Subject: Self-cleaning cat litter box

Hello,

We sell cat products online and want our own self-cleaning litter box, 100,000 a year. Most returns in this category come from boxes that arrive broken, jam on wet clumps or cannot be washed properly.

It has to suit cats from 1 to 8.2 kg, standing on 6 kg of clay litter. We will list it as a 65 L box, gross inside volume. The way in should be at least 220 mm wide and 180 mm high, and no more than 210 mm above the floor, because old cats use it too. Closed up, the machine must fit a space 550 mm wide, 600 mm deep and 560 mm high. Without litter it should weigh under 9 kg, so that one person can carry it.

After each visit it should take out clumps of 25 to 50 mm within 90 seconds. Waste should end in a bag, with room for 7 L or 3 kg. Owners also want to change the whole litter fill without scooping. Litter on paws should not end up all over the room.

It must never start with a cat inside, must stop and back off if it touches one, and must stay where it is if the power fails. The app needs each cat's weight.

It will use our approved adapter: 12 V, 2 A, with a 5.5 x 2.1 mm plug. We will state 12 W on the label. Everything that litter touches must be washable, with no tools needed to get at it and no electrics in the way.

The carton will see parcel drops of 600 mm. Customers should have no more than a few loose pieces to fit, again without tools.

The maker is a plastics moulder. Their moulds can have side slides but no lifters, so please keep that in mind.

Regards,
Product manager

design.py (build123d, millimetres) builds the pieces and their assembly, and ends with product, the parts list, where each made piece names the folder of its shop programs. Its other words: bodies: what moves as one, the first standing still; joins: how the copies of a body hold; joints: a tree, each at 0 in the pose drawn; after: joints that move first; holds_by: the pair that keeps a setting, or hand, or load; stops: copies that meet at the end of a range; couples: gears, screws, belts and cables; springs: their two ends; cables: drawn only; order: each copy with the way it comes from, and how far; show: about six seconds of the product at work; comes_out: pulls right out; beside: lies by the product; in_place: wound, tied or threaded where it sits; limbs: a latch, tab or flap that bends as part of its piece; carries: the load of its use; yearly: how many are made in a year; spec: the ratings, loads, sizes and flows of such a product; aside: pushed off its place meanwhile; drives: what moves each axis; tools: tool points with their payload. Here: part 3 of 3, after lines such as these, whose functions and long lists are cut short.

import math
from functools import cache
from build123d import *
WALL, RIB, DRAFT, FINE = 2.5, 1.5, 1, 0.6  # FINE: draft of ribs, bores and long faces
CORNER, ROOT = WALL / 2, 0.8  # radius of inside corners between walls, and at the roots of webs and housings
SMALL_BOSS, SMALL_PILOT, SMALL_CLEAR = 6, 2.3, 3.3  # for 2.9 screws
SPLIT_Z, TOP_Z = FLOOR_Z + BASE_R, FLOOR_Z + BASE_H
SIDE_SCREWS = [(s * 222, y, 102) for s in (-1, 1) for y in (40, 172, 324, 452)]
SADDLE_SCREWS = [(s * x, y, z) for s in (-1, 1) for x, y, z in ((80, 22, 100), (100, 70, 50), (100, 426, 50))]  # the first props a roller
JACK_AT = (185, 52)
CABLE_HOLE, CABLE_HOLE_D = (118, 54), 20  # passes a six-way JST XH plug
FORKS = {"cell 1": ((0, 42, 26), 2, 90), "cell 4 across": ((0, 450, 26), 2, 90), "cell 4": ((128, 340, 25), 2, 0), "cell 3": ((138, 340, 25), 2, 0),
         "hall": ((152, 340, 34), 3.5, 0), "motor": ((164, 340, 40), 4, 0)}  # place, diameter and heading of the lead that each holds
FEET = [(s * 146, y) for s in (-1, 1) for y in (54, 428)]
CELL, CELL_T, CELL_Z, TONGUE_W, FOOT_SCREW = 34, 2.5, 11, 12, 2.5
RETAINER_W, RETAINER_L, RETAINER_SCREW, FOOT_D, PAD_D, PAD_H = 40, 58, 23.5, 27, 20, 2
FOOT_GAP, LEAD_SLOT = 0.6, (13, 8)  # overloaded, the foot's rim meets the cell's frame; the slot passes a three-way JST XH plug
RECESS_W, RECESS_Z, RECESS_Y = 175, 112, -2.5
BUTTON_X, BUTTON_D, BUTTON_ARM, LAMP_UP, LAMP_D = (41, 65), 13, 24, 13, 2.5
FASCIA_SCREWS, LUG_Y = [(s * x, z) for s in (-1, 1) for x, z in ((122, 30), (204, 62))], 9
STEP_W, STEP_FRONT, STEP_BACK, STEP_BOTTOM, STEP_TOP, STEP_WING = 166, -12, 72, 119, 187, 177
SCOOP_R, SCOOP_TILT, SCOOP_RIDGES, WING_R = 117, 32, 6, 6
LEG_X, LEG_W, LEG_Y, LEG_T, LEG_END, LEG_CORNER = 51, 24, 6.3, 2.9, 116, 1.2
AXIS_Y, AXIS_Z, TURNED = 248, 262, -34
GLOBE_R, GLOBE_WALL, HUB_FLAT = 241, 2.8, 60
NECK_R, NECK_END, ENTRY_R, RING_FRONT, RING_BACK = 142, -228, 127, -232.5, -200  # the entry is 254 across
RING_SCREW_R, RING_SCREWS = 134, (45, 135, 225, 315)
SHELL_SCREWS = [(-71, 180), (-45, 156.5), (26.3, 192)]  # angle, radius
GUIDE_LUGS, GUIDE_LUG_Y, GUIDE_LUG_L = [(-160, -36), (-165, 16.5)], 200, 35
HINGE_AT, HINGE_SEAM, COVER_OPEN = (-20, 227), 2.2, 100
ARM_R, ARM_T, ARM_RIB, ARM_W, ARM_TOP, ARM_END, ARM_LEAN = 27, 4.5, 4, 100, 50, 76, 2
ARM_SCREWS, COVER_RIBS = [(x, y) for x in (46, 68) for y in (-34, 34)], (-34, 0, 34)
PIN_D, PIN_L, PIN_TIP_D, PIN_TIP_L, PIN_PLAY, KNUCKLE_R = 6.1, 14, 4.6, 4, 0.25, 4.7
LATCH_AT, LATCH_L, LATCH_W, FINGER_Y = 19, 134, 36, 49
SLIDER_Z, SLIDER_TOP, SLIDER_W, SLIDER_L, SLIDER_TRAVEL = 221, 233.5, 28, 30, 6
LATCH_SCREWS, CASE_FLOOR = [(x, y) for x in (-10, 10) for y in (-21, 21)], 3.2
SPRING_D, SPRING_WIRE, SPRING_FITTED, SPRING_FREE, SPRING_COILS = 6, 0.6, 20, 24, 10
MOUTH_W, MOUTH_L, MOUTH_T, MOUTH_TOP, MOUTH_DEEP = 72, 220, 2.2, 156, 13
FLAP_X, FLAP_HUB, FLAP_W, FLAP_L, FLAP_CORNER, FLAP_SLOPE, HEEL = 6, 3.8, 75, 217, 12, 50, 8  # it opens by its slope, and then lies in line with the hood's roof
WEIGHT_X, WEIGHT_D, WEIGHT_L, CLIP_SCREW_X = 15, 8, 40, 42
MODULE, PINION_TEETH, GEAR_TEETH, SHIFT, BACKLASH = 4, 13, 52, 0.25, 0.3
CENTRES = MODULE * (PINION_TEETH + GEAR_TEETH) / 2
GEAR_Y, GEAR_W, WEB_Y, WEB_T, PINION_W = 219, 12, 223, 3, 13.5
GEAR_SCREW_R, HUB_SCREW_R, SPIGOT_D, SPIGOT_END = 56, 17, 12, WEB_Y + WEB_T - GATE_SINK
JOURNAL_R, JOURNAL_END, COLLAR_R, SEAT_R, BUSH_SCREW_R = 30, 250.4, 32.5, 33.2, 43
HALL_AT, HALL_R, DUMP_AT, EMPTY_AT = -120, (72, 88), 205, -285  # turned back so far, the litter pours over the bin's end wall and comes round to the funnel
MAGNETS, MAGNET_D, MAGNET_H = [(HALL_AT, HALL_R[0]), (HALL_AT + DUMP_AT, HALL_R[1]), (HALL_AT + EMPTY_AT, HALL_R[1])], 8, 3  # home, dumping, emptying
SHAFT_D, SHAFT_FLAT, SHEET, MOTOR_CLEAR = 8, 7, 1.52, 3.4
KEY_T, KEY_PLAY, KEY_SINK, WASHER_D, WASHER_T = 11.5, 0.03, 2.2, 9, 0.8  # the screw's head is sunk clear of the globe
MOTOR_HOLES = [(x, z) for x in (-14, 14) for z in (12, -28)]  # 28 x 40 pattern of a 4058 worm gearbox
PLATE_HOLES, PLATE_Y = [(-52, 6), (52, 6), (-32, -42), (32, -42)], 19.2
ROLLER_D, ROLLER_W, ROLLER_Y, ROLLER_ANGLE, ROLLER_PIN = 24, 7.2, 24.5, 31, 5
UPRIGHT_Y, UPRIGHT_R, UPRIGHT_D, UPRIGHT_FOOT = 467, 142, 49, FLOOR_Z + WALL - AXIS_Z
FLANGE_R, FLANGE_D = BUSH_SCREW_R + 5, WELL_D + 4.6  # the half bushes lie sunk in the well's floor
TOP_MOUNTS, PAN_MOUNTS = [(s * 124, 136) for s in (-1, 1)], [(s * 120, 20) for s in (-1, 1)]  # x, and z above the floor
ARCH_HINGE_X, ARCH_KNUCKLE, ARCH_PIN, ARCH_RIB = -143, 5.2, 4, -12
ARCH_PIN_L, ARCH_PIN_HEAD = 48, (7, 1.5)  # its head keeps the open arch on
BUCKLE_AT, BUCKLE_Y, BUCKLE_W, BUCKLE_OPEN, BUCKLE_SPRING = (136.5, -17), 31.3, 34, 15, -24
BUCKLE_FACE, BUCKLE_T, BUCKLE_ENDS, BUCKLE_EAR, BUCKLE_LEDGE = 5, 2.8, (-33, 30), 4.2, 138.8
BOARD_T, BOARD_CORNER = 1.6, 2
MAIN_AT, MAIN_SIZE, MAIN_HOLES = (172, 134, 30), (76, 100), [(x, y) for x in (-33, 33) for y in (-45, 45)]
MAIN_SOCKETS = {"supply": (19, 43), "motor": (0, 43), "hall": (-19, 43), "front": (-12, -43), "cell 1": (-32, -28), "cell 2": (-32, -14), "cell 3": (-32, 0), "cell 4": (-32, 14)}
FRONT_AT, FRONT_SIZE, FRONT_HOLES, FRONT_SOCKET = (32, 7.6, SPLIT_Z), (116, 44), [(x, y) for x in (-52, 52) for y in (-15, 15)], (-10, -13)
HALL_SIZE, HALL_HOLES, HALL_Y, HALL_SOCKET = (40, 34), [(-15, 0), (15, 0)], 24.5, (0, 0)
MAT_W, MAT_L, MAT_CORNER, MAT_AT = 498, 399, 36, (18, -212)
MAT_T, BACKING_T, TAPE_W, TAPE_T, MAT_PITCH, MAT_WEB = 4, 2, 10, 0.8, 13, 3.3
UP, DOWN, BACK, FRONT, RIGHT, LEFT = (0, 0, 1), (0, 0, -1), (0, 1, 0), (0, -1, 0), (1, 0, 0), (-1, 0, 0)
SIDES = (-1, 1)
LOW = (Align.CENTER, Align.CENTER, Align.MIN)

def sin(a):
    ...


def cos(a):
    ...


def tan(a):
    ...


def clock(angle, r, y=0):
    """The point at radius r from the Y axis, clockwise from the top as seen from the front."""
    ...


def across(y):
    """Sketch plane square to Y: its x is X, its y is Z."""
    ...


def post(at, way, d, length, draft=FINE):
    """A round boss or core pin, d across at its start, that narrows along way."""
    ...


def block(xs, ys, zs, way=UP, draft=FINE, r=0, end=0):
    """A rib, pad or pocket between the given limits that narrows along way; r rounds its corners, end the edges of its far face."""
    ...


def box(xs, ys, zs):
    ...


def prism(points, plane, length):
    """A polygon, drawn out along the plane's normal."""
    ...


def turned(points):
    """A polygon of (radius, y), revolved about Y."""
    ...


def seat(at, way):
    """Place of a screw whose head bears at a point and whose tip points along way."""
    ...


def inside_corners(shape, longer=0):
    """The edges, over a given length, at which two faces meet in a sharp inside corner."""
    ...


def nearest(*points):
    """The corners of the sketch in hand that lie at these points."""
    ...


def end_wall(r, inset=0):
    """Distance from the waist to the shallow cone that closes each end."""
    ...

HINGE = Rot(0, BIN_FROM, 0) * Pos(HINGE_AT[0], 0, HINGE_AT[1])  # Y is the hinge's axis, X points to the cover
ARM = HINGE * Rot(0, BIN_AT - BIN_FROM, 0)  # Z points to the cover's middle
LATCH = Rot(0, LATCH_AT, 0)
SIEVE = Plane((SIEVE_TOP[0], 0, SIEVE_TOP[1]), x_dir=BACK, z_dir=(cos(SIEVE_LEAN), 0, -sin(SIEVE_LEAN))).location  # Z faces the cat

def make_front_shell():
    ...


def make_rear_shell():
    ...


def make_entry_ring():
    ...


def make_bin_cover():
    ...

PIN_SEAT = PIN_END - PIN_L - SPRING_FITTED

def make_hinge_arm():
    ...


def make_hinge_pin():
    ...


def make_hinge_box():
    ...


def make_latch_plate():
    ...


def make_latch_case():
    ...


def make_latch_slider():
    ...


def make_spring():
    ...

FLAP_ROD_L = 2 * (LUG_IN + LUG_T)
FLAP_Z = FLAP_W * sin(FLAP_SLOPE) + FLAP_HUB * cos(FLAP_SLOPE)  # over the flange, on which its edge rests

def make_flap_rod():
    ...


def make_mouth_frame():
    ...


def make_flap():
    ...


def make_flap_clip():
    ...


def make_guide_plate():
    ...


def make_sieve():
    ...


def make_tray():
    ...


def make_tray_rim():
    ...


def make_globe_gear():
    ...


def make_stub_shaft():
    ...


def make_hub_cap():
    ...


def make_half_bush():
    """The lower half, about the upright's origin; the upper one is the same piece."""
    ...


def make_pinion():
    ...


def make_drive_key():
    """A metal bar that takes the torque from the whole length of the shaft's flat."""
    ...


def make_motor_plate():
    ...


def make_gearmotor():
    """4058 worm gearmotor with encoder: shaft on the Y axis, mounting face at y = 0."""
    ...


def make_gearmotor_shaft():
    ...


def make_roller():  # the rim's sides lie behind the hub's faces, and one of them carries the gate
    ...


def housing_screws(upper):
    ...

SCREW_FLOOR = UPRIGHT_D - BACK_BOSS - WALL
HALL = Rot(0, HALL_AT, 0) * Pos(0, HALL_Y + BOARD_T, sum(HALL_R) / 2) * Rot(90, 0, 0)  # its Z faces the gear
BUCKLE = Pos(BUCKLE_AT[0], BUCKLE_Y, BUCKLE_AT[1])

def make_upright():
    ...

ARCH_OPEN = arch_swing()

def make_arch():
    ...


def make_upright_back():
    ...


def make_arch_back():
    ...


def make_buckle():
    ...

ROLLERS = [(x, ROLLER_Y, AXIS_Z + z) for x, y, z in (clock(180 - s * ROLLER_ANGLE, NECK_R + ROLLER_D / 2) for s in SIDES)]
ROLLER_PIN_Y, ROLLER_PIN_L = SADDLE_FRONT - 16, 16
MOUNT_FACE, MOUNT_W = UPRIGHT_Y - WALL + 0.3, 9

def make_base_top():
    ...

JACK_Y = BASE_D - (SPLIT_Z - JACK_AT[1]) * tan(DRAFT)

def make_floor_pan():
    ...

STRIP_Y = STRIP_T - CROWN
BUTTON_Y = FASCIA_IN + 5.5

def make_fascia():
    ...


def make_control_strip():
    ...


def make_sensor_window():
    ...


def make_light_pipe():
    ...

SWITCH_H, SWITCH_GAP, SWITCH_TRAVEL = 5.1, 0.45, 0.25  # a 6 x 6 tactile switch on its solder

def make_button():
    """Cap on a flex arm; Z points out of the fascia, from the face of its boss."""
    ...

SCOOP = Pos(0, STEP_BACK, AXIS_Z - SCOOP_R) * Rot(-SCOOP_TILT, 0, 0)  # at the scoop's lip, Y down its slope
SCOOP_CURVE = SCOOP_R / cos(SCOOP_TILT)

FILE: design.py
@cache
def step_form(inset):
    w, lean = STEP_W / 2 - inset, (STEP_TOP - STEP_BOTTOM) * tan(FINE)
    front, back, low = STEP_FRONT + inset, STEP_BACK + 5 * bool(inset), STEP_BOTTOM - bool(inset)
    with BuildPart() as p:
        with BuildSketch(Plane.YZ):
            Polygon((front, low), (back, low), (back, STEP_WING - inset), (front + lean, STEP_TOP - inset), align=None)
            fillet(vertices().sort_by(Axis.Y)[-1], 6 - inset)
        extrude(amount=w + 1, both=True)
        add(prism([(-w, low), (w, low), (w - lean, STEP_TOP), (lean - w, STEP_TOP)], across(back), back - front), mode=Mode.INTERSECT)
        add(SCOOP * post((0, -100, SCOOP_CURVE), BACK, 2 * (SCOOP_CURVE + inset), 200, 0), mode=Mode.SUBTRACT)
    return p.part


def step_reliefs():
    """What is cut from the cheeks, so that they clear fascia, base and ring, and from the two lower corners."""
    ring = AXIS_Y + RING_FRONT - 4
    under = prism([(RECESS_Y - 0.6, STEP_BOTTOM - 1), (STEP_BACK + 1, STEP_BOTTOM - 1), (STEP_BACK + 1, STEP_WING - 4), (ring + 0.6, STEP_WING), (ring, TOP_Z), (RECESS_Y - 0.3, TOP_Z)], Plane.YZ.offset(-STEP_W), 2 * STEP_W)
    corners = [Pos(s * (STEP_W / 2 - 7), 0, STEP_BOTTOM + 7) * (box((0, s * 8), (STEP_FRONT - 1, 0), (-8, -0.5)) - post((0, STEP_FRONT - 1, 0), BACK, 14, 20, 0)) for s in SIDES]
    return [under - SCOOP * post((0, -100, SCOOP_CURVE), BACK, 2 * (SCOOP_CURVE + WALL + 0.2), 200, 0), *corners]


def wing_tips():
    """What is rounded off the scoop's two corners, past which the guide plate sweeps."""
    low, high = STEP_WING - 15, STEP_TOP
    tip = lambda s: box((0, s * 2 * WING_R), (0, 2 * WING_R), (low, high)) - post((0, 0, low), UP, 2 * WING_R + 0.8, high - low)
    return [Pos(s * (STEP_W / 2 - 0.6 - WING_R), STEP_BACK - WING_R, 0) * tip(s) for s in SIDES]


def make_step():
    with BuildPart() as p:
        add(step_form(0))
        add(step_form(WALL), mode=Mode.SUBTRACT)
        fillet(inside_corners(p.part), CORNER)
        add(step_reliefs(), mode=Mode.SUBTRACT)
        for k in range(SCOOP_RIDGES):  # ridges that comb litter from the paws
            add((SCOOP * Pos(0, -8 - 9 * k, SCOOP_CURVE) * turned([(SCOOP_CURVE + 1, -2.4), (SCOOP_CURVE - 0.5, 0), (SCOOP_CURVE + 1, 2.4)])) & prism([(0, 140), (STEP_BACK - 1, 140), (STEP_BACK - 1, STEP_WING - 1), (0, STEP_TOP - 2.5)], Plane.YZ.offset(3 - STEP_W / 2), STEP_W - 6))
        add(wing_tips(), mode=Mode.SUBTRACT)
        for x in (-LEG_X, LEG_X):  # T-shaped legs
            grow = (STEP_TOP - TOP_Z) * tan(FINE)
            legs = [block((x - LEG_W / 2 - grow, x + LEG_W / 2 + grow), (LEG_Y - grow, LEG_Y + LEG_T + grow), (LEG_END, STEP_TOP), DOWN, FINE, LEG_CORNER + grow),
                    block((x - LEG_T / 2 - grow, x + LEG_T / 2 + grow), (STEP_FRONT + 1, LEG_Y + 1), (STEP_BOTTOM + 0.3, STEP_TOP), DOWN)]
            add([leg & step_form(1) if k else leg - (box((-STEP_W, STEP_W), (0, 20), (TOP_Z, STEP_TOP + 1)) - step_form(1)) for k, leg in enumerate(legs)])
        fillet(inside_corners(p.part, 50), CORNER)
    return p.part


def make_load_cell():
    """Half-bridge scale cell: a frame, and a tongue that carries the foot."""
    with BuildPart() as p:
        with BuildSketch():
            RectangleRounded(CELL, CELL, 2)
            with BuildSketch(mode=Mode.SUBTRACT):
                RectangleRounded(CELL - 10, CELL - 10, 2)
                with Locations((0, 4)):
                    Rectangle(TONGUE_W, 22, mode=Mode.SUBTRACT)
            Circle(FOOT_SCREW / 2, mode=Mode.SUBTRACT)
        extrude(amount=CELL_T)
        with Locations((0, 8, CELL_T)):
            Box(9, 7, 1.2, align=LOW)  # potted gauge
    return p.part


def make_cell_retainer():
    with BuildPart() as p:
        with BuildSketch():
            RectangleRounded(RETAINER_W, RETAINER_L, 4)
            Circle(FOOT_D / 2 + 1.5, mode=Mode.SUBTRACT)
            with Locations(*[(0, s * RETAINER_SCREW) for s in SIDES]):
                Circle(SMALL_CLEAR / 2, mode=Mode.SUBTRACT)
        extrude(amount=-WALL)
    return p.part


def make_foot():
    r, top = FOOT_D / 2, CELL_Z - PAD_H
    with BuildPart() as p:
        with BuildSketch(Plane.XZ):
            Polygon((3.3, 0), (r, 0), (r - 0.15, top - FOOT_GAP), (r - 1.9, top - FOOT_GAP), (r - 2.1, WALL), (5.5, WALL), (5.3, top), (FOOT_SCREW / 2 + 0.2, top), (FOOT_SCREW / 2 + 0.2, top - WALL), (3.2, top - WALL), align=None)
            fillet(nearest((r - 2.1, WALL), (5.5, WALL)), CORNER)
            fillet(nearest((3.2, top - WALL)), 0.6)
        revolve(axis=Axis.Z)
        with PolarLocations(0, 4):
            add(block((5, r - 1), (-0.7, 0.7), (1, top - 2)))
    return p.part


def board(size, holes):
    with BuildPart() as p:
        with BuildSketch():
            RectangleRounded(*size, BOARD_CORNER)
            with Locations(*holes):
                Circle(1.6, mode=Mode.SUBTRACT)
        extrude(amount=BOARD_T)
    return p.part


def make_main_board():
    return board(MAIN_SIZE, MAIN_HOLES)


def make_front_board():
    return board(FRONT_SIZE, FRONT_HOLES)


def make_hall_board():
    return board(HALL_SIZE, HALL_HOLES)


# ======== Mat
MAT_CELL = (MAT_PITCH - MAT_WEB) / 2 / cos(30)


def mat_cells():
    """Centres of the honeycomb's holes."""
    w, length, r = MAT_W / 2 - MAT_CORNER, MAT_L / 2 - MAT_CORNER, MAT_CORNER - TAPE_W - MAT_CELL + 2
    spots = [((i + j % 2 / 2) * MAT_PITCH, j * MAT_PITCH * cos(30)) for j in range(-20, 21) for i in range(-20, 21)]
    return [(x, y) for x, y in spots if math.hypot(max(abs(x) - w, 0), max(abs(y) - length, 0)) <= r]


def mat_outline(inset):
    with BuildSketch() as s:
        RectangleRounded(MAT_W - 2 * inset, MAT_L - 2 * inset, MAT_CORNER - inset)
    return s.face()


def make_mat():
    hexagon = lambda x, y: Wire.make_polygon([(x + MAT_CELL * sin(a), y + MAT_CELL * cos(a)) for a in range(0, 360, 60)])
    with BuildPart() as p:
        add(Solid.extrude(Face(mat_outline(TAPE_T).outer_wire(), [hexagon(*at) for at in mat_cells()]), (0, 0, MAT_T)), clean=False)
    return p.part


def make_mat_backing():
    with BuildPart() as p:
        extrude(mat_outline(TAPE_T), BACKING_T, dir=UP)
    return p.part


def make_mat_binding():
    with BuildPart() as p:
        extrude(mat_outline(0), MAT_T + BACKING_T + 2 * TAPE_T, dir=UP)
        fillet(p.edges().filter_by(Plane.XY), 1.2)
        extrude(mat_outline(TAPE_W), 10, dir=UP, mode=Mode.SUBTRACT)
        extrude(Pos(0, 0, TAPE_T) * mat_outline(TAPE_T), MAT_T + BACKING_T, dir=UP, mode=Mode.SUBTRACT)
    return p.part


# ======== Standard parts
def spun(points):
    with BuildPart() as p:
        with BuildSketch(Plane.XZ):
            Polygon(*points, align=None)
        revolve(axis=Axis.Z)
    return p.part


def screw(d, length, head, height, point, tip):
    with BuildPart() as p:
        add(spun([(0, -length), (tip / 2, -length), (d / 2, point - length), (d / 2, 0), (head / 2, 0), (head / 2, 0.5 * height), (0.33 * head, height), (0, height)]))
        with Locations((0, 0, height)):
            for turn in (0, 90):
                Box(0.5 * head, 0.12 * head, height, rotation=(0, 0, turn), mode=Mode.SUBTRACT)
    return p.part


def make_tapping_screw(d, length):
    return screw(d, length, 1.9 * d, 0.83 * d, 0.8 * d, 0.2 * d)


def make_foot_screw():
    return screw(FOOT_SCREW, 5, 5, 2.1, 0.12 * FOOT_SCREW, 0.77 * FOOT_SCREW)


def make_dome_screw(d, length):
    head, height, key = {3: (5.7, 1.65, 2), 4: (7.6, 2.2, 2.5)}[d]
    with BuildPart() as p:
        add(spun([(0, -length), (0.38 * d, -length), (d / 2, 0.12 * d - length), (d / 2, 0), (head / 2, 0), (head / 2, 0.15 * height), (0.46 * head, 0.4 * height), (0.6 * key, height), (0, height)]))
        with BuildSketch(Plane.XY.offset(height)):
            RegularPolygon(key / 2, 6, major_radius=False)
        extrude(amount=-2 * height / 3, mode=Mode.SUBTRACT)
    return p.part


def make_arch_pin():
    r, (head, high) = ARCH_PIN / 2, ARCH_PIN_HEAD
    return spun([(0, -ARCH_PIN_L), (r - 0.4, -ARCH_PIN_L), (r, 0.4 - ARCH_PIN_L), (r, 0), (head / 2, 0), (head / 2, high), (0, high)])


def make_dowel(d, length, edge=None):
    edge = edge or d / 10
    return spun([(0, 0), (d / 2 - edge, 0), (d / 2, edge), (d / 2, length - edge), (d / 2 - edge, length), (0, length)])


def make_washer():
    return spun([(2.15, 0), (WASHER_D / 2, 0), (WASHER_D / 2, WASHER_T), (2.15, WASHER_T)])


def make_pad():
    return spun([(0, 0), (0, -PAD_H), (0.42 * PAD_D, -PAD_H), (PAD_D / 2, 0)])


def make_jack():
    return spun([(0, -13), (3.25, -13), (3.25, -8), (4, -8), (4, 0), (5, 0), (5, 2), (2.85, 2), (2.85, -7), (1, -7), (1, 1), (0, 1)])


def make_jack_nut():
    with BuildPart() as p:
        with BuildSketch():
            RegularPolygon(6.5, 6, major_radius=False)
            Circle(4, mode=Mode.SUBTRACT)
        extrude(amount=4)
    return p.part


# ======== Places
GLOBE = Pos(0, AXIS_Y, AXIS_Z) * Rot(0, TURNED, 0)
UPRIGHT = Pos(0, UPRIGHT_Y, AXIS_Z)
PINION = UPRIGHT * Pos(0, 0, -CENTRES) * Rot(0, -TURNED * GEAR_TEETH / PINION_TEETH, 0)
MOTOR = UPRIGHT * Pos(0, PLATE_Y + SHEET, -CENTRES)

HOOD = GLOBE * Pos(0, 0, MOUTH_TOP)
FLAP = HOOD * Pos(FLAP_X, 0, FLAP_Z) * Rot(0, 0, 180) * Rot(0, FLAP_SLOPE, 0)
FACING = Rot(90, 0, 0)  # a flat piece's Z to the front
ALONG = Rot(-90, 0, 0)  # a pin's Z to the back
JACK = Pos(JACK_AT[0], JACK_Y, JACK_AT[1]) * Rot(-90 - DRAFT, 0, 0)
SLIDERS = [GLOBE * LATCH * Rot(0, 0, turn) * Pos(0, FINGER_Y, SLIDER_Z) for turn in (180, 0)]
LATCH_SPRINGS = [slider * Pos(0, -SLIDER_L / 2, 2.1) * FACING for slider in SLIDERS]
BUCKLE_SPRING_AT = UPRIGHT * BUCKLE * Pos(BUCKLE_FACE, 0, BUCKLE_SPRING) * Rot(0, -90, 0)
HINGE_ENDS = [GLOBE * ARM * Rot(0, 0, turn) * Pos(0, PIN_SEAT, 0) for turn in (180, 0)]
BUTTONS = [Pos(x, BUTTON_Y, SPLIT_Z) * FACING for x in BUTTON_X]
FRONT_BOARD = Pos(*FRONT_AT) * FACING

if __name__ == "__main__":
    large, medium, small = make_tapping_screw(3.5, 13), make_tapping_screw(3.5, 9.5), make_tapping_screw(2.9, 9.5)
    hub_screw, button_screw = make_tapping_screw(3.5, 22), make_tapping_screw(2.2, 6.5)
    long_screw, foot_screw, motor_screw = make_tapping_screw(3.5, 16), make_foot_screw(), make_dome_screw(3, 6)
    cell, retainer, foot, pad = make_load_cell(), make_cell_retainer(), make_foot(), make_pad()
    bush, roller, roller_pin, magnet = make_half_bush(), make_roller(), make_dowel(ROLLER_PIN, ROLLER_PIN_L), make_dowel(MAGNET_D, MAGNET_H, 0.15)
    slider, spring, button, pipe, hinge_pin = make_latch_slider(), make_spring(), make_button(), make_light_pipe(), make_hinge_pin()
    assembly = Compound(children=[
        Location() * make_floor_pan(),  # Floor pan-1
        Location() * make_base_top(),  # Base top-1
        *[seat((x, y, z - WALL), UP) * large for x, y, z in SIDE_SCREWS + SADDLE_SCREWS],  # Base screw
        *[Pos(x, y, CELL_Z) * cell for x, y in FEET],  # Load cell
        *[Pos(x, y, CELL_Z) * retainer for x, y in FEET],  # Cell retainer
        *[seat((x, y + s * RETAINER_SCREW, CELL_Z - WALL), UP) * small for x, y in FEET for s in SIDES],  # Retainer screw
        *[Pos(x, y, PAD_H) * foot for x, y in FEET],  # Foot
        *[seat((x, y, CELL_Z - WALL), UP) * foot_screw for x, y in FEET],  # Foot screw
        *[Pos(x, y, PAD_H) * pad for x, y in FEET],  # Foot pad
        Pos(*MAIN_AT) * make_main_board(),  # Main board-1
        *[Pos(*MAIN_AT) * Pos(x, y, BOARD_T) * small for x, y in MAIN_HOLES],  # Main board screw
        JACK * make_jack(),  # Power jack-1
        JACK * Pos(0, 0, -WALL - 4) * make_jack_nut(),  # Jack nut-1
        Location() * make_fascia(),  # Fascia-1
        *[seat((x, LUG_Y + WALL + 0.04, z), FRONT) * large for x, z in FASCIA_SCREWS],  # Fascia screw
        Pos(0, STRIP_Y, SPLIT_Z) * FACING * make_control_strip(),  # Control strip-1
        Pos(0, STRIP_Y, SPLIT_Z) * FACING * make_sensor_window(),  # Sensor window-1
        *[Pos(x, STRIP_Y, SPLIT_Z + LAMP_UP) * FACING * pipe for x in BUTTON_X],  # Light pipe
        *[at * button for at in BUTTONS],  # Button
        *[at * seat((0, -BUTTON_ARM, -1.2), UP) * button_screw for at in BUTTONS],  # Button screw
        FRONT_BOARD * make_front_board(),  # Front board-1
        *[FRONT_BOARD * seat((x, y, 0), UP) * small for x, y in FRONT_HOLES],  # Front board screw
        Location() * make_step(),  # Step-1
        *[Pos(*at) * roller for at in ROLLERS],  # Roller
        *[Pos(x, ROLLER_PIN_Y, z) * ALONG * roller_pin for x, y, z in ROLLERS],  # Roller pin
        UPRIGHT * make_upright(),  # Upright-1
        UPRIGHT * make_upright_back(),  # Upright back-1
        *[UPRIGHT * seat((x, SCREW_FLOOR, z), BACK) * medium for x, z in housing_screws(False)],  # Upright screw
        *[seat((x, MOUNT_FACE - (TOP_Z + 3.4 - z) * tan(FINE), z), BACK) * large for x, z in TOP_MOUNTS],  # Mount screw
        *[seat((x, UPRIGHT_Y + 2 * WALL, z), FRONT) * long_screw for x, z in PAN_MOUNTS],  # Pan screw
        UPRIGHT * make_arch(),  # Arch-1
        UPRIGHT * make_arch_back(),  # Arch back-1
        *[UPRIGHT * seat((x, SCREW_FLOOR, z), BACK) * medium for x, z in housing_screws(True)],  # Arch screw
        UPRIGHT * Pos(ARCH_HINGE_X, UPRIGHT_D + 0.2, 0) * ALONG * make_arch_pin(),  # Arch pin-1
        *[UPRIGHT * Rot(0, turn, 0) * bush for turn in (0, 180)],  # Half bush
        *[UPRIGHT * seat(clock(a, BUSH_SCREW_R, FLANGE_D - 2), BACK) * small for a in (135, 225, -45, 45)],  # Bush screw
        UPRIGHT * BUCKLE * make_buckle(),  # Buckle-1
        UPRIGHT * Pos(BUCKLE_AT[0], 1, BUCKLE_AT[1]) * ALONG * make_dowel(ARCH_PIN, 50),  # Buckle pin-1
        *[at * spring for at in LATCH_SPRINGS + [BUCKLE_SPRING_AT] + [end * ALONG for end in HINGE_ENDS]],  # Spring
        UPRIGHT * HALL * make_hall_board(),  # Hall board-1
        *[UPRIGHT * HALL * seat((x, y, 0), UP) * small for x, y in HALL_HOLES],  # Hall board screw
        MOTOR * make_gearmotor(),  # Gearmotor-1
        MOTOR * FACING * make_motor_plate(),  # Motor plate-1
        *[MOTOR * seat((x, -SHEET, z), BACK) * motor_screw for x, z in MOTOR_HOLES],  # Motor screw
        *[MOTOR * seat((x, 0, z), FRONT) * large for x, z in PLATE_HOLES],  # Plate screw
        PINION * make_gearmotor_shaft(),  # Gearmotor shaft-1
        PINION * make_pinion(),  # Pinion-1
        PINION * Pos(0, KEY_T, 0) * FACING * make_drive_key(),  # Drive key-1
        PINION * Pos(0, KEY_SINK, 0) * FACING * make_washer(),  # Pinion washer-1
        PINION * seat((0, KEY_SINK - WASHER_T, 0), BACK) * make_dome_screw(4, 8),  # Pinion screw-1
        GLOBE * make_front_shell(),  # Front shell-1
        GLOBE * make_rear_shell(),  # Rear shell-1
        *[GLOBE * seat(clock(a, r, 3), FRONT) * large for a, r in SHELL_SCREWS],  # Shell screw
        GLOBE * make_entry_ring(),  # Entry ring-1
        *[GLOBE * seat(clock(a, RING_SCREW_R, -end_wall(RING_SCREW_R + 2.7, GLOBE_WALL)), FRONT) * small for a in RING_SCREWS],  # Ring screw
        GLOBE * make_globe_gear(),  # Globe gear-1
        *[GLOBE * seat(clock(a, GEAR_SCREW_R, WEB_Y + WEB_T), FRONT) * large for a in range(0, 360, 60)],  # Gear screw
        *[GLOBE * Pos(*clock(a, r, GEAR_Y + GEAR_W)) * FACING * magnet for a, r in MAGNETS],  # Magnet
        GLOBE * make_stub_shaft(),  # Stub shaft-1
        GLOBE * make_hub_cap(),  # Hub cap-1
        *[GLOBE * seat(clock(a, HUB_SCREW_R, WEB_Y + WEB_T + 3), FRONT) * hub_screw for a in range(0, 360, 120)],  # Hub screw
        GLOBE * make_guide_plate(),  # Guide plate-1
        *[GLOBE * seat((x, GUIDE_LUG_Y - WALL - 0.02, z), BACK) * medium for x, z in GUIDE_LUGS],  # Guide screw
        GLOBE * SIEVE * make_sieve(),  # Sieve-1
        GLOBE * make_tray(),  # Tray-1
        GLOBE * make_tray_rim(),  # Tray rim-1
        HOOD * make_mouth_frame(),  # Mouth frame-1
        HOOD * Pos(FLAP_X, -FLAP_ROD_L / 2, FLAP_Z) * ALONG * make_flap_rod(),  # Flap rod-1
        FLAP * make_flap(),  # Flap-1
        FLAP * Pos(0, 0, MOUTH_T - FLAP_HUB) * make_flap_clip(),  # Flap clip-1
        FLAP * Pos(WEIGHT_X, -WEIGHT_L / 2, MOUTH_T - FLAP_HUB + WEIGHT_D / 2) * ALONG * make_dowel(WEIGHT_D, WEIGHT_L),  # Flap weight-1
        FLAP * Pos(CLIP_SCREW_X, 0, MOUTH_T - FLAP_HUB + WEIGHT_D + 2.1) * small,  # Clip screw-1
        GLOBE * make_bin_cover(),  # Bin cover-1
        GLOBE * HINGE * make_hinge_box(),  # Hinge box-1
        GLOBE * ARM * make_hinge_arm(),  # Hinge arm-1
        *[end * Pos(0, SPRING_FITTED, 0) * hinge_pin for end in HINGE_ENDS],  # Hinge pin
        *[GLOBE * ARM * seat((x, y, ARM_TOP - ARM_T), UP) * large for x, y in ARM_SCREWS],  # Arm screw
        GLOBE * LATCH * make_latch_plate(),  # Latch plate-1
        GLOBE * LATCH * make_latch_case(),  # Latch case-1
        *[GLOBE * LATCH * seat((x, y, SLIDER_Z - 1 - CASE_FLOOR), UP) * small for x, y in LATCH_SCREWS],  # Latch screw
        *[at * slider for at in SLIDERS],  # Latch slider
        Pos(*MAT_AT, TAPE_T + BACKING_T) * make_mat(),  # Mat-1
        Pos(*MAT_AT, TAPE_T) * make_mat_backing(),  # Mat backing-1
        Pos(*MAT_AT, 0) * make_mat_binding(),  # Mat binding-1
    ])


def copies(name, count):
    return [f"{name}-{k + 1}" for k in range(count)]


def point(place, at=(0, 0, 0)):
    return [round(v, 4) for v in (place * Pos(*at)).position]


def heading(place, way):
    return [round(v, 6) for v in (place * Pos(*way)).position - place.position]


def put(names, way=None, travel=40):
    step = {"put": [names] if isinstance(names, str) else names}
    return step | {"from": list(way), "travel": travel} if way else step


def moulded(name, material, finish):
    return {name: {"folder": name.lower().replace(" ", "_"), "material": material, "finish": finish}}


def bought(names, what, **more):
    return {name: {"bought": what, **more} for name in names}


def lead(d, finish, points):
    """A cable in the base through points, each but the ends headed from its neighbour before to its neighbour after."""
    spots = [Vector(at) for at in points]
    ways = [(spots[min(k + 1, len(spots) - 1)] - spots[max(k - 1, 0)]).normalized() for k in range(len(spots))]
    return {"d": d, "finish": finish, "through": [["base", [round(v, 2) for v in at], [round(v, 3) for v in way]] for at, way in zip(spots, ways)]}


def socket(name, rise=0):
    x, y = MAIN_SOCKETS[name]
    return (MAIN_AT[0] + x, MAIN_AT[1] + y, MAIN_AT[2] + BOARD_T + 2 + rise)


def plugged(name, rise=12):
    return [socket(name, rise), socket(name, 5), socket(name)]


WHITE, GREY, DARK, ACETAL = "#eeeeea plastic", "#7c8082 plastic", "#4f5354 plastic", "acetal (POM)"
MOTOR_NAME = "worm gear motor 4058, 12 V 10 W, 5 rpm, 3 N m, self-locking, with Hall encoder"
FLAP_WAY, LATCH_WAY, LATCH_IN = heading(FLAP, UP), heading(GLOBE * LATCH, UP), heading(GLOBE * LATCH, DOWN)
ARM_IN = heading(GLOBE * ARM, DOWN)
CELL_TOP = CELL_Z + CELL_T + 1.2
WALL_HOLE = [(CABLE_HOLE[0], UPRIGHT_Y + y, CABLE_HOLE[1]) for y in (10, -1, -14)]
SUPPLY_WAY = [point(JACK, (0, 0, -13)), point(JACK, (0, 0, -24)), (196, 440, 62), (200, 380, 60), (198, 310, 58), (194, 230, 58), (191, 192, 56), *plugged("supply", 13)]

product = {
    "name": "Self-cleaning cat litter box",
    "yearly": 100000,
    "pieces": {
        **moulded("Floor pan", "ABS", WHITE), **moulded("Base top", "ABS", WHITE), **moulded("Fascia", "ABS", DARK),
        **moulded("Control strip", "PS", "#b9bbbd plastic"), **moulded("Sensor window", "PC", "black plastic"), **moulded("Light pipe", "PC", "clear"),
        **moulded("Button", "ABS", DARK), **moulded("Step", "ABS", WHITE), **moulded("Cell retainer", "ABS", WHITE), **moulded("Foot", "ABS", DARK),
        **moulded("Roller", ACETAL, WHITE), **moulded("Upright", "ABS", WHITE), **moulded("Upright back", "ABS", WHITE), **moulded("Arch", "ABS", WHITE),
        **moulded("Arch back", "ABS", WHITE), **moulded("Half bush", "PA6", WHITE), **moulded("Buckle", "ABS", WHITE), **moulded("Pinion", ACETAL, "#f0921e plastic"),
        **moulded("Front shell", "PP", WHITE), **moulded("Rear shell", "PP", WHITE), **moulded("Entry ring", "ABS", "#6a6f71 plastic"), **moulded("Globe gear", "PA6", WHITE),
        **moulded("Stub shaft", ACETAL, WHITE), **moulded("Hub cap", "PP", GREY), **moulded("Guide plate", "PP", "#3f4244 plastic"), **moulded("Sieve", "PP", "#3f4244 plastic"),
        **moulded("Tray", "TPE", "#4a5052 plastic"), **moulded("Tray rim", "PP", "#3f4244 plastic"), **moulded("Mouth frame", "PP", GREY), **moulded("Flap", "PP", GREY),
        **moulded("Flap clip", "PP", GREY), **moulded("Bin cover", "PP", WHITE), **moulded("Latch plate", "ABS", GREY), **moulded("Latch case", "ABS", GREY),
        **moulded("Latch slider", ACETAL, DARK), **moulded("Hinge arm", "PA6-GF30", WHITE), **moulded("Hinge box", "PA6-GF30", WHITE), **moulded("Hinge pin", ACETAL, WHITE),
        "Motor plate": {"folder": "motor_plate", "material": "galvanised steel DX51D", "finish": "zinc steel"},
        "Drive key": {"folder": "drive_key", "material": "zinc", "finish": "zinc"},
        "Flap rod": {"folder": "flap_rod", "material": "stainless steel 304", "finish": "stainless steel"},
        "Spring": {"folder": "spring", "material": "stainless steel 304", "finish": "stainless steel"},
        "Main board": {"folder": "main_board", "material": "FR4", "finish": "green plastic"},
        "Front board": {"folder": "front_board", "material": "FR4", "finish": "green plastic"},
        "Hall board": {"folder": "hall_board", "material": "FR4", "finish": "green plastic"},
        "Mat": {"folder": "mat", "material": "foam", "finish": "#55534f plastic"},  # EVA foam
        "Mat backing": {"folder": "mat_backing", "material": "foam", "finish": "#1e1d1c plastic"},  # EVA foam
        "Mat binding": {"bought": "woven binding tape 25 mm", "material": "fabric", "finish": "#4a4846 plastic", "grams": 12},
        **bought(["Base screw", "Fascia screw", "Mount screw", "Plate screw"], "TAPPING 3.5x13"),
        **bought(["Shell screw", "Gear screw", "Arm screw"], "TAPPING 3.5x13", finish="stainless steel"),
        **bought(["Pan screw"], "TAPPING 3.5x16"), **bought(["Upright screw", "Arch screw"], "TAPPING 3.5x9.5"), **bought(["Guide screw"], "TAPPING 3.5x9.5", finish="stainless steel"),
        **bought(["Retainer screw", "Main board screw", "Front board screw", "Hall board screw", "Bush screw"], "TAPPING 2.9x9.5"),
        **bought(["Ring screw", "Clip screw", "Latch screw"], "TAPPING 2.9x9.5", finish="stainless steel"),
        **bought(["Hub screw"], "TAPPING 3.5x22", finish="stainless steel"), **bought(["Button screw"], "TAPPING 2.2x6.5"),
        **bought(["Foot screw"], "ISO7045 M2.5x5"), **bought(["Motor screw"], "ISO7380 M3x6"), **bought(["Pinion screw"], "ISO7380 M4x8"), **bought(["Pinion washer"], "ISO7089 M4"),  # these three screws have a locking patch
        **bought(["Roller pin"], "hinge pin 5 x 16, knurled at one end", material="stainless steel 304", finish="stainless steel", grams=2.4),
        **bought(["Arch pin"], "headed hinge pin 4 x 48, knurled at its tip", material="stainless steel 304", finish="stainless steel", grams=5.2),
        **bought(["Buckle pin"], "hinge pin 4 x 50, knurled at one end", material="stainless steel 304", finish="stainless steel", grams=4.9),
        **bought(["Flap weight"], "ISO2338 8x40", finish="stainless steel"),
        **bought(["Magnet"], "MAGNET 8x3"), **bought(["Foot pad"], "FOOT 20x2"), **bought(["Power jack"], "JACK 5.5x2.1"), **bought(["Jack nut"], "ISO4035 M8x1"),
        "Load cell": {"bought": "half-bridge load cell 34 x 34, 50 kg", "material": "spring steel", "finish": "zinc steel", "grams": 17,
                      "threads": [{"male": False, "d": FOOT_SCREW, "pitch": 0.45, "from": [0, 0, 0], "to": [0, 0, CELL_T]}]},
        "Gearmotor": {"bought": MOTOR_NAME, "finish": "zinc steel", "grams": 300,
                      "threads": [{"male": False, "d": 3, "pitch": 0.5, "from": [x, 0, z], "to": [x, 7, z]} for x, z in MOTOR_HOLES]},
        "Gearmotor shaft": {"bought": MOTOR_NAME, "finish": "steel", "grams": 16, "threads": [{"male": False, "d": 4, "pitch": 0.7, "from": [0, KEY_SINK + 0.2, 0], "to": [0, KEY_SINK + 10, 0]}]},
    },
    "bodies": {
        "base": ["Floor pan-1"],
        "globe": ["Front shell-1", "Rear shell-1", "Entry ring-1", "Globe gear-1", "Stub shaft-1", "Hub cap-1", "Guide plate-1", "Sieve-1", "Tray-1", "Tray rim-1", "Mouth frame-1",
                  "Flap rod-1", "Hinge box-1", *copies("Shell screw", 3), *copies("Ring screw", 4), *copies("Gear screw", 6), *copies("Magnet", 3), *copies("Hub screw", 3), *copies("Guide screw", 2)],
        "pinion": ["Gearmotor shaft-1", "Pinion-1", "Drive key-1", "Pinion washer-1", "Pinion screw-1"],
        "left roller": ["Roller-1"], "right roller": ["Roller-2"],
        "cover": ["Bin cover-1", "Hinge arm-1", *copies("Arm screw", 4), "Latch plate-1", "Latch case-1", *copies("Latch screw", 4), "Spring-1", "Spring-2", *copies("Hinge pin", 2), "Spring-4", "Spring-5"],
        "front slider": ["Latch slider-1"], "rear slider": ["Latch slider-2"],
        "flap": ["Flap-1", "Flap clip-1", "Flap weight-1", "Clip screw-1"],
        "arch": ["Arch-1", "Arch back-1", "Half bush-2", "Bush screw-3", "Bush screw-4", *copies("Arch screw", 3)],
        "buckle": ["Buckle-1"], "step": ["Step-1"],
    },
    "joins": [
        ["Control strip-1", "Fascia-1", "glue"], ["Arch pin-1", "Upright-1", "press"], ["Flap rod-1", "Mouth frame-1", "press"], ["Buckle pin-1", "Upright-1", "press"],
        ["Front shell-1", "Rear shell-1", "snap"], ["Mat-1", "Mat binding-1", "sew"], ["Mat backing-1", "Mat binding-1", "sew"],
        *[[pin, "Base top-1", "press"] for pin in copies("Roller pin", 2)], *[[magnet, "Globe gear-1", "glue"] for magnet in copies("Magnet", 3)],
        *[[pad, foot, "glue"] for pad, foot in zip(copies("Foot pad", 4), copies("Foot", 4))],
    ],
    "joints": [
        {"name": "globe", "type": "hinge", "on": "base", "moves": "globe", "at": point(GLOBE), "axis": BACK},
        {"name": "pinion", "type": "hinge", "on": "base", "moves": "pinion", "at": point(PINION), "axis": BACK},
        *[{"name": name, "type": "hinge", "on": "base", "moves": name, "at": at, "axis": BACK} for name, at in zip(("left roller", "right roller"), ROLLERS)],
        {"name": "cover", "type": "hinge", "on": "globe", "moves": "cover", "at": point(GLOBE * HINGE), "axis": FRONT, "range": [0, COVER_OPEN],
         "after": {"front slider": SLIDER_TRAVEL, "rear slider": SLIDER_TRAVEL}, "holds_by": ["Latch slider-1", "Front shell-1"]},
        *[{"name": name, "type": "slide", "on": "cover", "moves": name, "at": point(at), "axis": way, "range": [0, SLIDER_TRAVEL]} for name, at, way in zip(("front slider", "rear slider"), SLIDERS, (BACK, FRONT))],
        {"name": "flap", "type": "hinge", "on": "globe", "moves": "flap", "at": point(FLAP), "axis": BACK, "range": [0, FLAP_SLOPE], "holds_by": "load"},
        {"name": "arch", "type": "hinge", "on": "base", "moves": "arch", "at": point(UPRIGHT, (ARCH_HINGE_X, UPRIGHT_D / 2, 0)), "axis": FRONT, "range": [0, ARCH_OPEN],
         "after": {"buckle": BUCKLE_OPEN}, "holds_by": ["Buckle-1", "Arch-1"]},
        {"name": "buckle", "type": "hinge", "on": "base", "moves": "buckle", "at": point(UPRIGHT * BUCKLE), "axis": BACK, "range": [0, BUCKLE_OPEN]},
        {"name": "step", "type": "slide", "on": "base", "moves": "step", "at": [0, LEG_Y, TOP_Z], "axis": UP, "range": [0, 32], "comes_out": True},
    ],
    "stops": [
        {"joint": "cover", "at": 0, "between": ["Bin cover-1", "Front shell-1"]}, {"joint": "cover", "at": COVER_OPEN, "between": ["Hinge arm-1", "Hinge box-1"]},
        *[{"joint": name, "at": at, "between": [copy, "Latch case-1"]} for name, copy in zip(("front slider", "rear slider"), copies("Latch slider", 2)) for at in (0, SLIDER_TRAVEL)],
        *[{"joint": "flap", "at": at, "between": ["Flap-1", "Mouth frame-1"]} for at in (0, FLAP_SLOPE)],
        {"joint": "arch", "at": 0, "between": ["Arch-1", "Upright-1"]}, {"joint": "arch", "at": ARCH_OPEN, "between": ["Arch-1", "Base top-1"]},
        *[{"joint": "buckle", "at": at, "between": ["Buckle-1", "Upright-1"]} for at in (0, BUCKLE_OPEN)],
        {"joint": "step", "at": 0, "between": ["Step-1", "Base top-1"]},
    ],
    "couples": [
        {"follows": "pinion", "drive": "globe", "ratio": -GEAR_TEETH / PINION_TEETH, "between": ["Pinion-1", "Globe gear-1"]},
        *[{"follows": name, "drive": "globe", "ratio": -2 * NECK_R / ROLLER_D, "between": [copy, "Front shell-1"], "friction": True} for name, copy in zip(("left roller", "right roller"), copies("Roller", 2))],
    ],
    # 3 N m at 5 rpm through 52 : 13 teeth, 5.6 N m at the current limit. There is no brake: the worm locks itself
    "drives": [{"joint": "globe", "by": ["Gearmotor-1", "Gearmotor shaft-1"], "rated": 11, "peak": 20, "speed": 7.5, "brake": True}],
    "tools": [{"on": "Tray-1", "at": point(GLOBE, (0, 0, -170)), "payload_kg": 6}],
    "springs": [
        *[{"copy": copy, "from": [name, point(at)], "to": ["cover", point(at, (0, 0, SPRING_FITTED))]} for copy, name, at in zip(copies("Spring", 2), ("front slider", "rear slider"), LATCH_SPRINGS)],
        {"copy": "Spring-3", "from": ["buckle", point(BUCKLE_SPRING_AT)], "to": ["base", point(BUCKLE_SPRING_AT, (0, 0, SPRING_FITTED))]},
    ],
    "limbs": [{"name": name, "of": copy, "box": [[-8, -17, -5], [8, 8, 12]], "at": point(at, (0, -18, -0.6)), "axis": LEFT, "range": [0, round(math.degrees((SWITCH_GAP + SWITCH_TRAVEL) / 18), 1)]}
              for name, copy, at in zip(("clean button", "power button"), copies("Button", 2), BUTTONS)],
    # Supply rails
    #   12 V, 2 A: wall adapter > Power jack > supply lead > fuse and reverse diode on the Main board; feeds the H-bridge through the cut-out transistor.
    #   3.3 V, 0.6 A: step-down converter on the Main board; feeds controller, watchdog, bridge converter, encoder, Hall board and Front board.
    # Gearmotor (0.8 A rated, limited to 1.5 A): H-bridge DRV8870 > motor lead, which also carries its encoder to the controller.
    # Hall switches (home, end): Hall lead. Buttons, lamps, infrared sensor: front lead. Load cells: four leads > one bridge > HX711.
    # Stop: on the infrared sensor, a weight change, a button or a stalled encoder, the controller takes both bridge inputs low; they are also low in reset. The worm is the brake.
    # Pinch: the controller reads the bridge's shunt, and at a sudden rise of 0.15 A (2 N m, 16 N at the guide plate) it stops and turns 30 degrees back.
    # Cut-out: the power button, or 0.1 s without the controller's beat, takes the supply off the bridge, with no firmware in the way.
    "cables": [
        *[lead(1.8, finish, [(x + aside, y, z) for x, y, z in SUPPLY_WAY]) for aside, finish in ((-1.25, "red rubber"), (1.25, "black rubber"))],
        lead(4, "black rubber", [point(MOTOR, (24, 13, -98)), point(MOTOR, (40, 13, -98)), (95, 498, 52), (CABLE_HOLE[0] + 1, UPRIGHT_Y + 19, CABLE_HOLE[1]), *[(x + 3, y, z) for x, y, z in WALL_HOLE],
                                 (142, 420, 46), (162, 372, 41), FORKS["motor"][0], (169, 260, 42), (171, 206, 58), (172, 186, 58), *plugged("motor", 14)]),
        lead(3.5, "grey rubber", [point(UPRIGHT * HALL, (*HALL_SOCKET, -2)), point(UPRIGHT * HALL, (*HALL_SOCKET, -10)), (-74, 508, 196), (-72, 504, 150), (-60, 490, 80), (-20, 478, 62), (50, 484, 62), (98, 488, 62),
                                *[(x - 3, y, z) for x, y, z in WALL_HOLE], (132, 412, 42), (150, 372, 35), FORKS["hall"][0], (157, 260, 36), (155, 204, 48), (153, 187, 53), *plugged("hall", 12)]),
        lead(3.5, "grey rubber", [point(FRONT_BOARD, (*FRONT_SOCKET, -2)), point(FRONT_BOARD, (*FRONT_SOCKET, -9)), (34, 27, 58), (56, 35, 54), (84, 38, 50), (130, 44, 52), (154, 64, 56), (160, 81, 55), *plugged("front", 13)]),
        lead(2, "white rubber", [(FEET[0][0], FEET[0][1] + 8, CELL_TOP), (FEET[0][0], FEET[0][1] + 8, 25), (-130, 56, 30), (-90, 46, 26), FORKS["cell 1"][0], (90, 46, 27), (122, 70, 32), (128, 98, 44), (134, 106, 48), *plugged("cell 1", 10)]),
        lead(2, "white rubber", [(FEET[1][0], FEET[1][1] + 8, CELL_TOP), (FEET[1][0], FEET[1][1] + 8, 25), (-130, 443, 30), (-90, 448, 26), FORKS["cell 4 across"][0], (90, 448, 26), (122, 420, 27), FORKS["cell 4"][0], (130, 240, 24), (127, 170, 30), (128, 152, 42), (134, 148, 47), *plugged("cell 4", 10)]),
        lead(2, "white rubber", [(FEET[2][0], FEET[2][1] + 8, CELL_TOP), (FEET[2][0], FEET[2][1] + 8, 25), (134, 70, 28), (124, 92, 28), (125, 113, 41), (133, 120, 48), *plugged("cell 2", 10)]),
        lead(2, "white rubber", [(FEET[3][0], FEET[3][1] + 8, CELL_TOP), (FEET[3][0], FEET[3][1] + 8, 25), (142, 420, 30), FORKS["cell 3"][0], (134, 240, 24), (123, 170, 25), (123, 142, 36), (132, 134, 47), *plugged("cell 3", 10)]),
    ],
    "order": [
        put("Floor pan-1"),
        put(copies("Load cell", 4), DOWN, 20), put(copies("Cell retainer", 4), DOWN, 20), put(copies("Retainer screw", 8), DOWN, 20),
        put(copies("Foot", 4), DOWN, 20), put(copies("Foot screw", 4), DOWN, 20), put(copies("Foot pad", 4), DOWN, 10),
        put("Main board-1", UP, 60), put(copies("Main board screw", 4), UP, 60),
        put("Power jack-1", heading(JACK, UP), 25), put("Jack nut-1", heading(JACK, DOWN), 14),
        {"group": "fascia", "steps": [
            put("Fascia-1"), put(["Sensor window-1", *copies("Light pipe", 2)], FRONT, 25), put("Control strip-1", FRONT, 15),
            put(copies("Button", 2), BACK, 25), put(copies("Button screw", 2), BACK, 25), put("Front board-1", BACK, 20), put(copies("Front board screw", 4), BACK, 20)]},
        put("@fascia", FRONT, 40), put(copies("Fascia screw", 4), BACK, 16),
        {"group": "motor", "steps": [put(["Gearmotor-1", "Gearmotor shaft-1"]), put("Motor plate-1", FRONT, 30), put(copies("Motor screw", 4), FRONT, 25)]},
        {"group": "upright", "steps": [
            put("Upright-1"), put("Half bush-1", FRONT, 40), put(["Bush screw-1", "Bush screw-2"], FRONT, 30),
            put("Hall board-1", BACK, 40), put(copies("Hall board screw", 2), BACK, 40), put("@motor", BACK, 60), put(copies("Plate screw", 4), BACK, 50),
            put("Upright back-1", BACK, 20), put(copies("Upright screw", 2), FRONT, 55)]},
        put("@upright", BACK, 60), put(copies("Pan screw", 2), BACK, 65),  # its leads go in line through the pan's hole, and are plugged and laid while the pan is open
        {"group": "top", "steps": [put("Base top-1"), put(copies("Roller", 2), UP, 30), put(copies("Roller pin", 2), FRONT, 36)]},
        {"put": ["@top"], "path": [[0, 0, 105], [0, -60, 0], [0, 0, 200]]}, put(copies("Base screw", len(SIDE_SCREWS + SADDLE_SCREWS)), DOWN, 115), put(copies("Mount screw", 2), FRONT, 24),
        put("Pinion-1", FRONT, 20), put("Drive key-1", FRONT, 20), put("Pinion washer-1", FRONT, 10), put("Pinion screw-1", FRONT, 14),
        {"group": "flap unit", "steps": [
            put("Flap-1"), put("Flap weight-1", FLAP_WAY, 20), put("Flap clip-1", FLAP_WAY, 20), put("Clip screw-1", FLAP_WAY, 20),
            put("Mouth frame-1", heading(FLAP, DOWN), 60), put("Flap rod-1", BACK, 240)]},
        {"group": "front", "steps": [put("Front shell-1"), put("Entry ring-1", FRONT, 40), put(copies("Ring screw", 4), BACK, 30)]},
        {"group": "liner", "steps": [put("Tray-1"), put("Tray rim-1", heading(GLOBE, UP), 30)]},
        {"group": "cover", "steps": [
            {"group": "latch", "steps": [put("Latch case-1"), put(copies("Latch slider", 2), LATCH_WAY, 25), put(["Spring-1", "Spring-2"], LATCH_WAY, 25)]},
            put("Bin cover-1"), put("Latch plate-1", LATCH_WAY, 30), put("@latch", LATCH_IN, 30), put(copies("Latch screw", 4), LATCH_IN, 20),
            put("Hinge arm-1", ARM_IN, 40), put(copies("Arm screw", 4), ARM_IN, 25),
            put("Spring-4", FRONT, 40), put("Spring-5", BACK, 40), put("Hinge pin-1", FRONT, 20), put("Hinge pin-2", BACK, 20)]},
        {"group": "drum", "steps": [
            put("Rear shell-1"), put("Globe gear-1", BACK, 20), put(copies("Gear screw", 6), BACK, 25), put(copies("Magnet", 3), BACK, 10),
            put("Stub shaft-1", BACK, 15), put("Hub cap-1", FRONT, 240), put(copies("Hub screw", 3), BACK, 55),
            put("Guide plate-1", FRONT, 440), put(copies("Guide screw", 2), FRONT, 30),
            put("@liner", FRONT, 440), put("Sieve-1", FRONT, 440),  # the owner unclips the sieve, winds the rim out and folds the tray, all through the entry
            put("@flap unit", FRONT, 160), put("Hinge box-1", FRONT, 80), put("@front", FRONT, 240), put(copies("Shell screw", 3), BACK, 30)]},
        {"group": "globe", "steps": [
            put("@cover"),
            put("@drum", heading(GLOBE * HINGE, LEFT), 260)
            | {"aside": {"Latch slider-1": [0, SLIDER_TRAVEL, 0], "Latch slider-2": [0, -SLIDER_TRAVEL, 0], "Hinge pin-1": [0, PIN_TIP_L + 0.1, 0], "Hinge pin-2": [0, -PIN_TIP_L - 0.1, 0]}}]},
        put("@globe", UP, 260),
        {"group": "arch", "steps": [put("Arch-1"), put("Half bush-2", FRONT, 40), put(["Bush screw-3", "Bush screw-4"], FRONT, 30), put("Arch back-1", BACK, 20), put(copies("Arch screw", 3), FRONT, 55)]},
        put("@arch", UP, 130), put("Arch pin-1", BACK, 60), put("Spring-3", RIGHT, 30), put("Buckle-1", RIGHT, 20), put("Buckle pin-1", BACK, 60),
        {"put": ["Step-1"], "path": [[0, 0, 48], [0, -100, 0]]},
        {"group": "mat", "steps": [put("Mat backing-1"), put("Mat-1", UP, 10), {"put": ["Mat binding-1"], "in_place": "wound"}]},  # folded round the edge as it is sewn
        put("@mat", FRONT, 30),
    ],
    "show": [
        {"move": {"globe": -TURNED}, "seconds": 0.5},
        {"move": {"globe": -TURNED - 90 + FLAP_SLOPE}, "seconds": 0.4, "steady": True},
        {"move": {"globe": -TURNED - 90, "flap": FLAP_SLOPE}, "seconds": 0.5, "steady": True},
        {"move": {"globe": -TURNED - DUMP_AT}, "seconds": 1.15, "steady": True},
        {"move": {"globe": -TURNED - 90}, "seconds": 1.15, "steady": True},
        {"move": {"globe": -TURNED - 90 + FLAP_SLOPE, "flap": 0}, "seconds": 0.5, "steady": True},
        {"move": {"globe": -TURNED}, "seconds": 0.4, "steady": True},
        {"move": {"front slider": SLIDER_TRAVEL, "rear slider": SLIDER_TRAVEL}, "seconds": 0.2},
        {"move": {"cover": 80}, "seconds": 0.9},
        {"move": {"flap": FLAP_SLOPE}, "seconds": 0.5},
    ],
    "carries": [{"on": ["Tray-1"], "newtons": 140}, {"on": ["Step-1"], "newtons": 80}],  # an 8.2 kg cat on 6 kg of litter, with the globe at home; the cat on the step
    "beside": ["Mat-1", "Mat backing-1", "Mat binding-1"],
    "spec": {"size": [485, 530, 505], "grams": 7200, "volts": 12, "watts": 12, "loads": [{"joint": "globe", "newton_metres": 11}]},
}
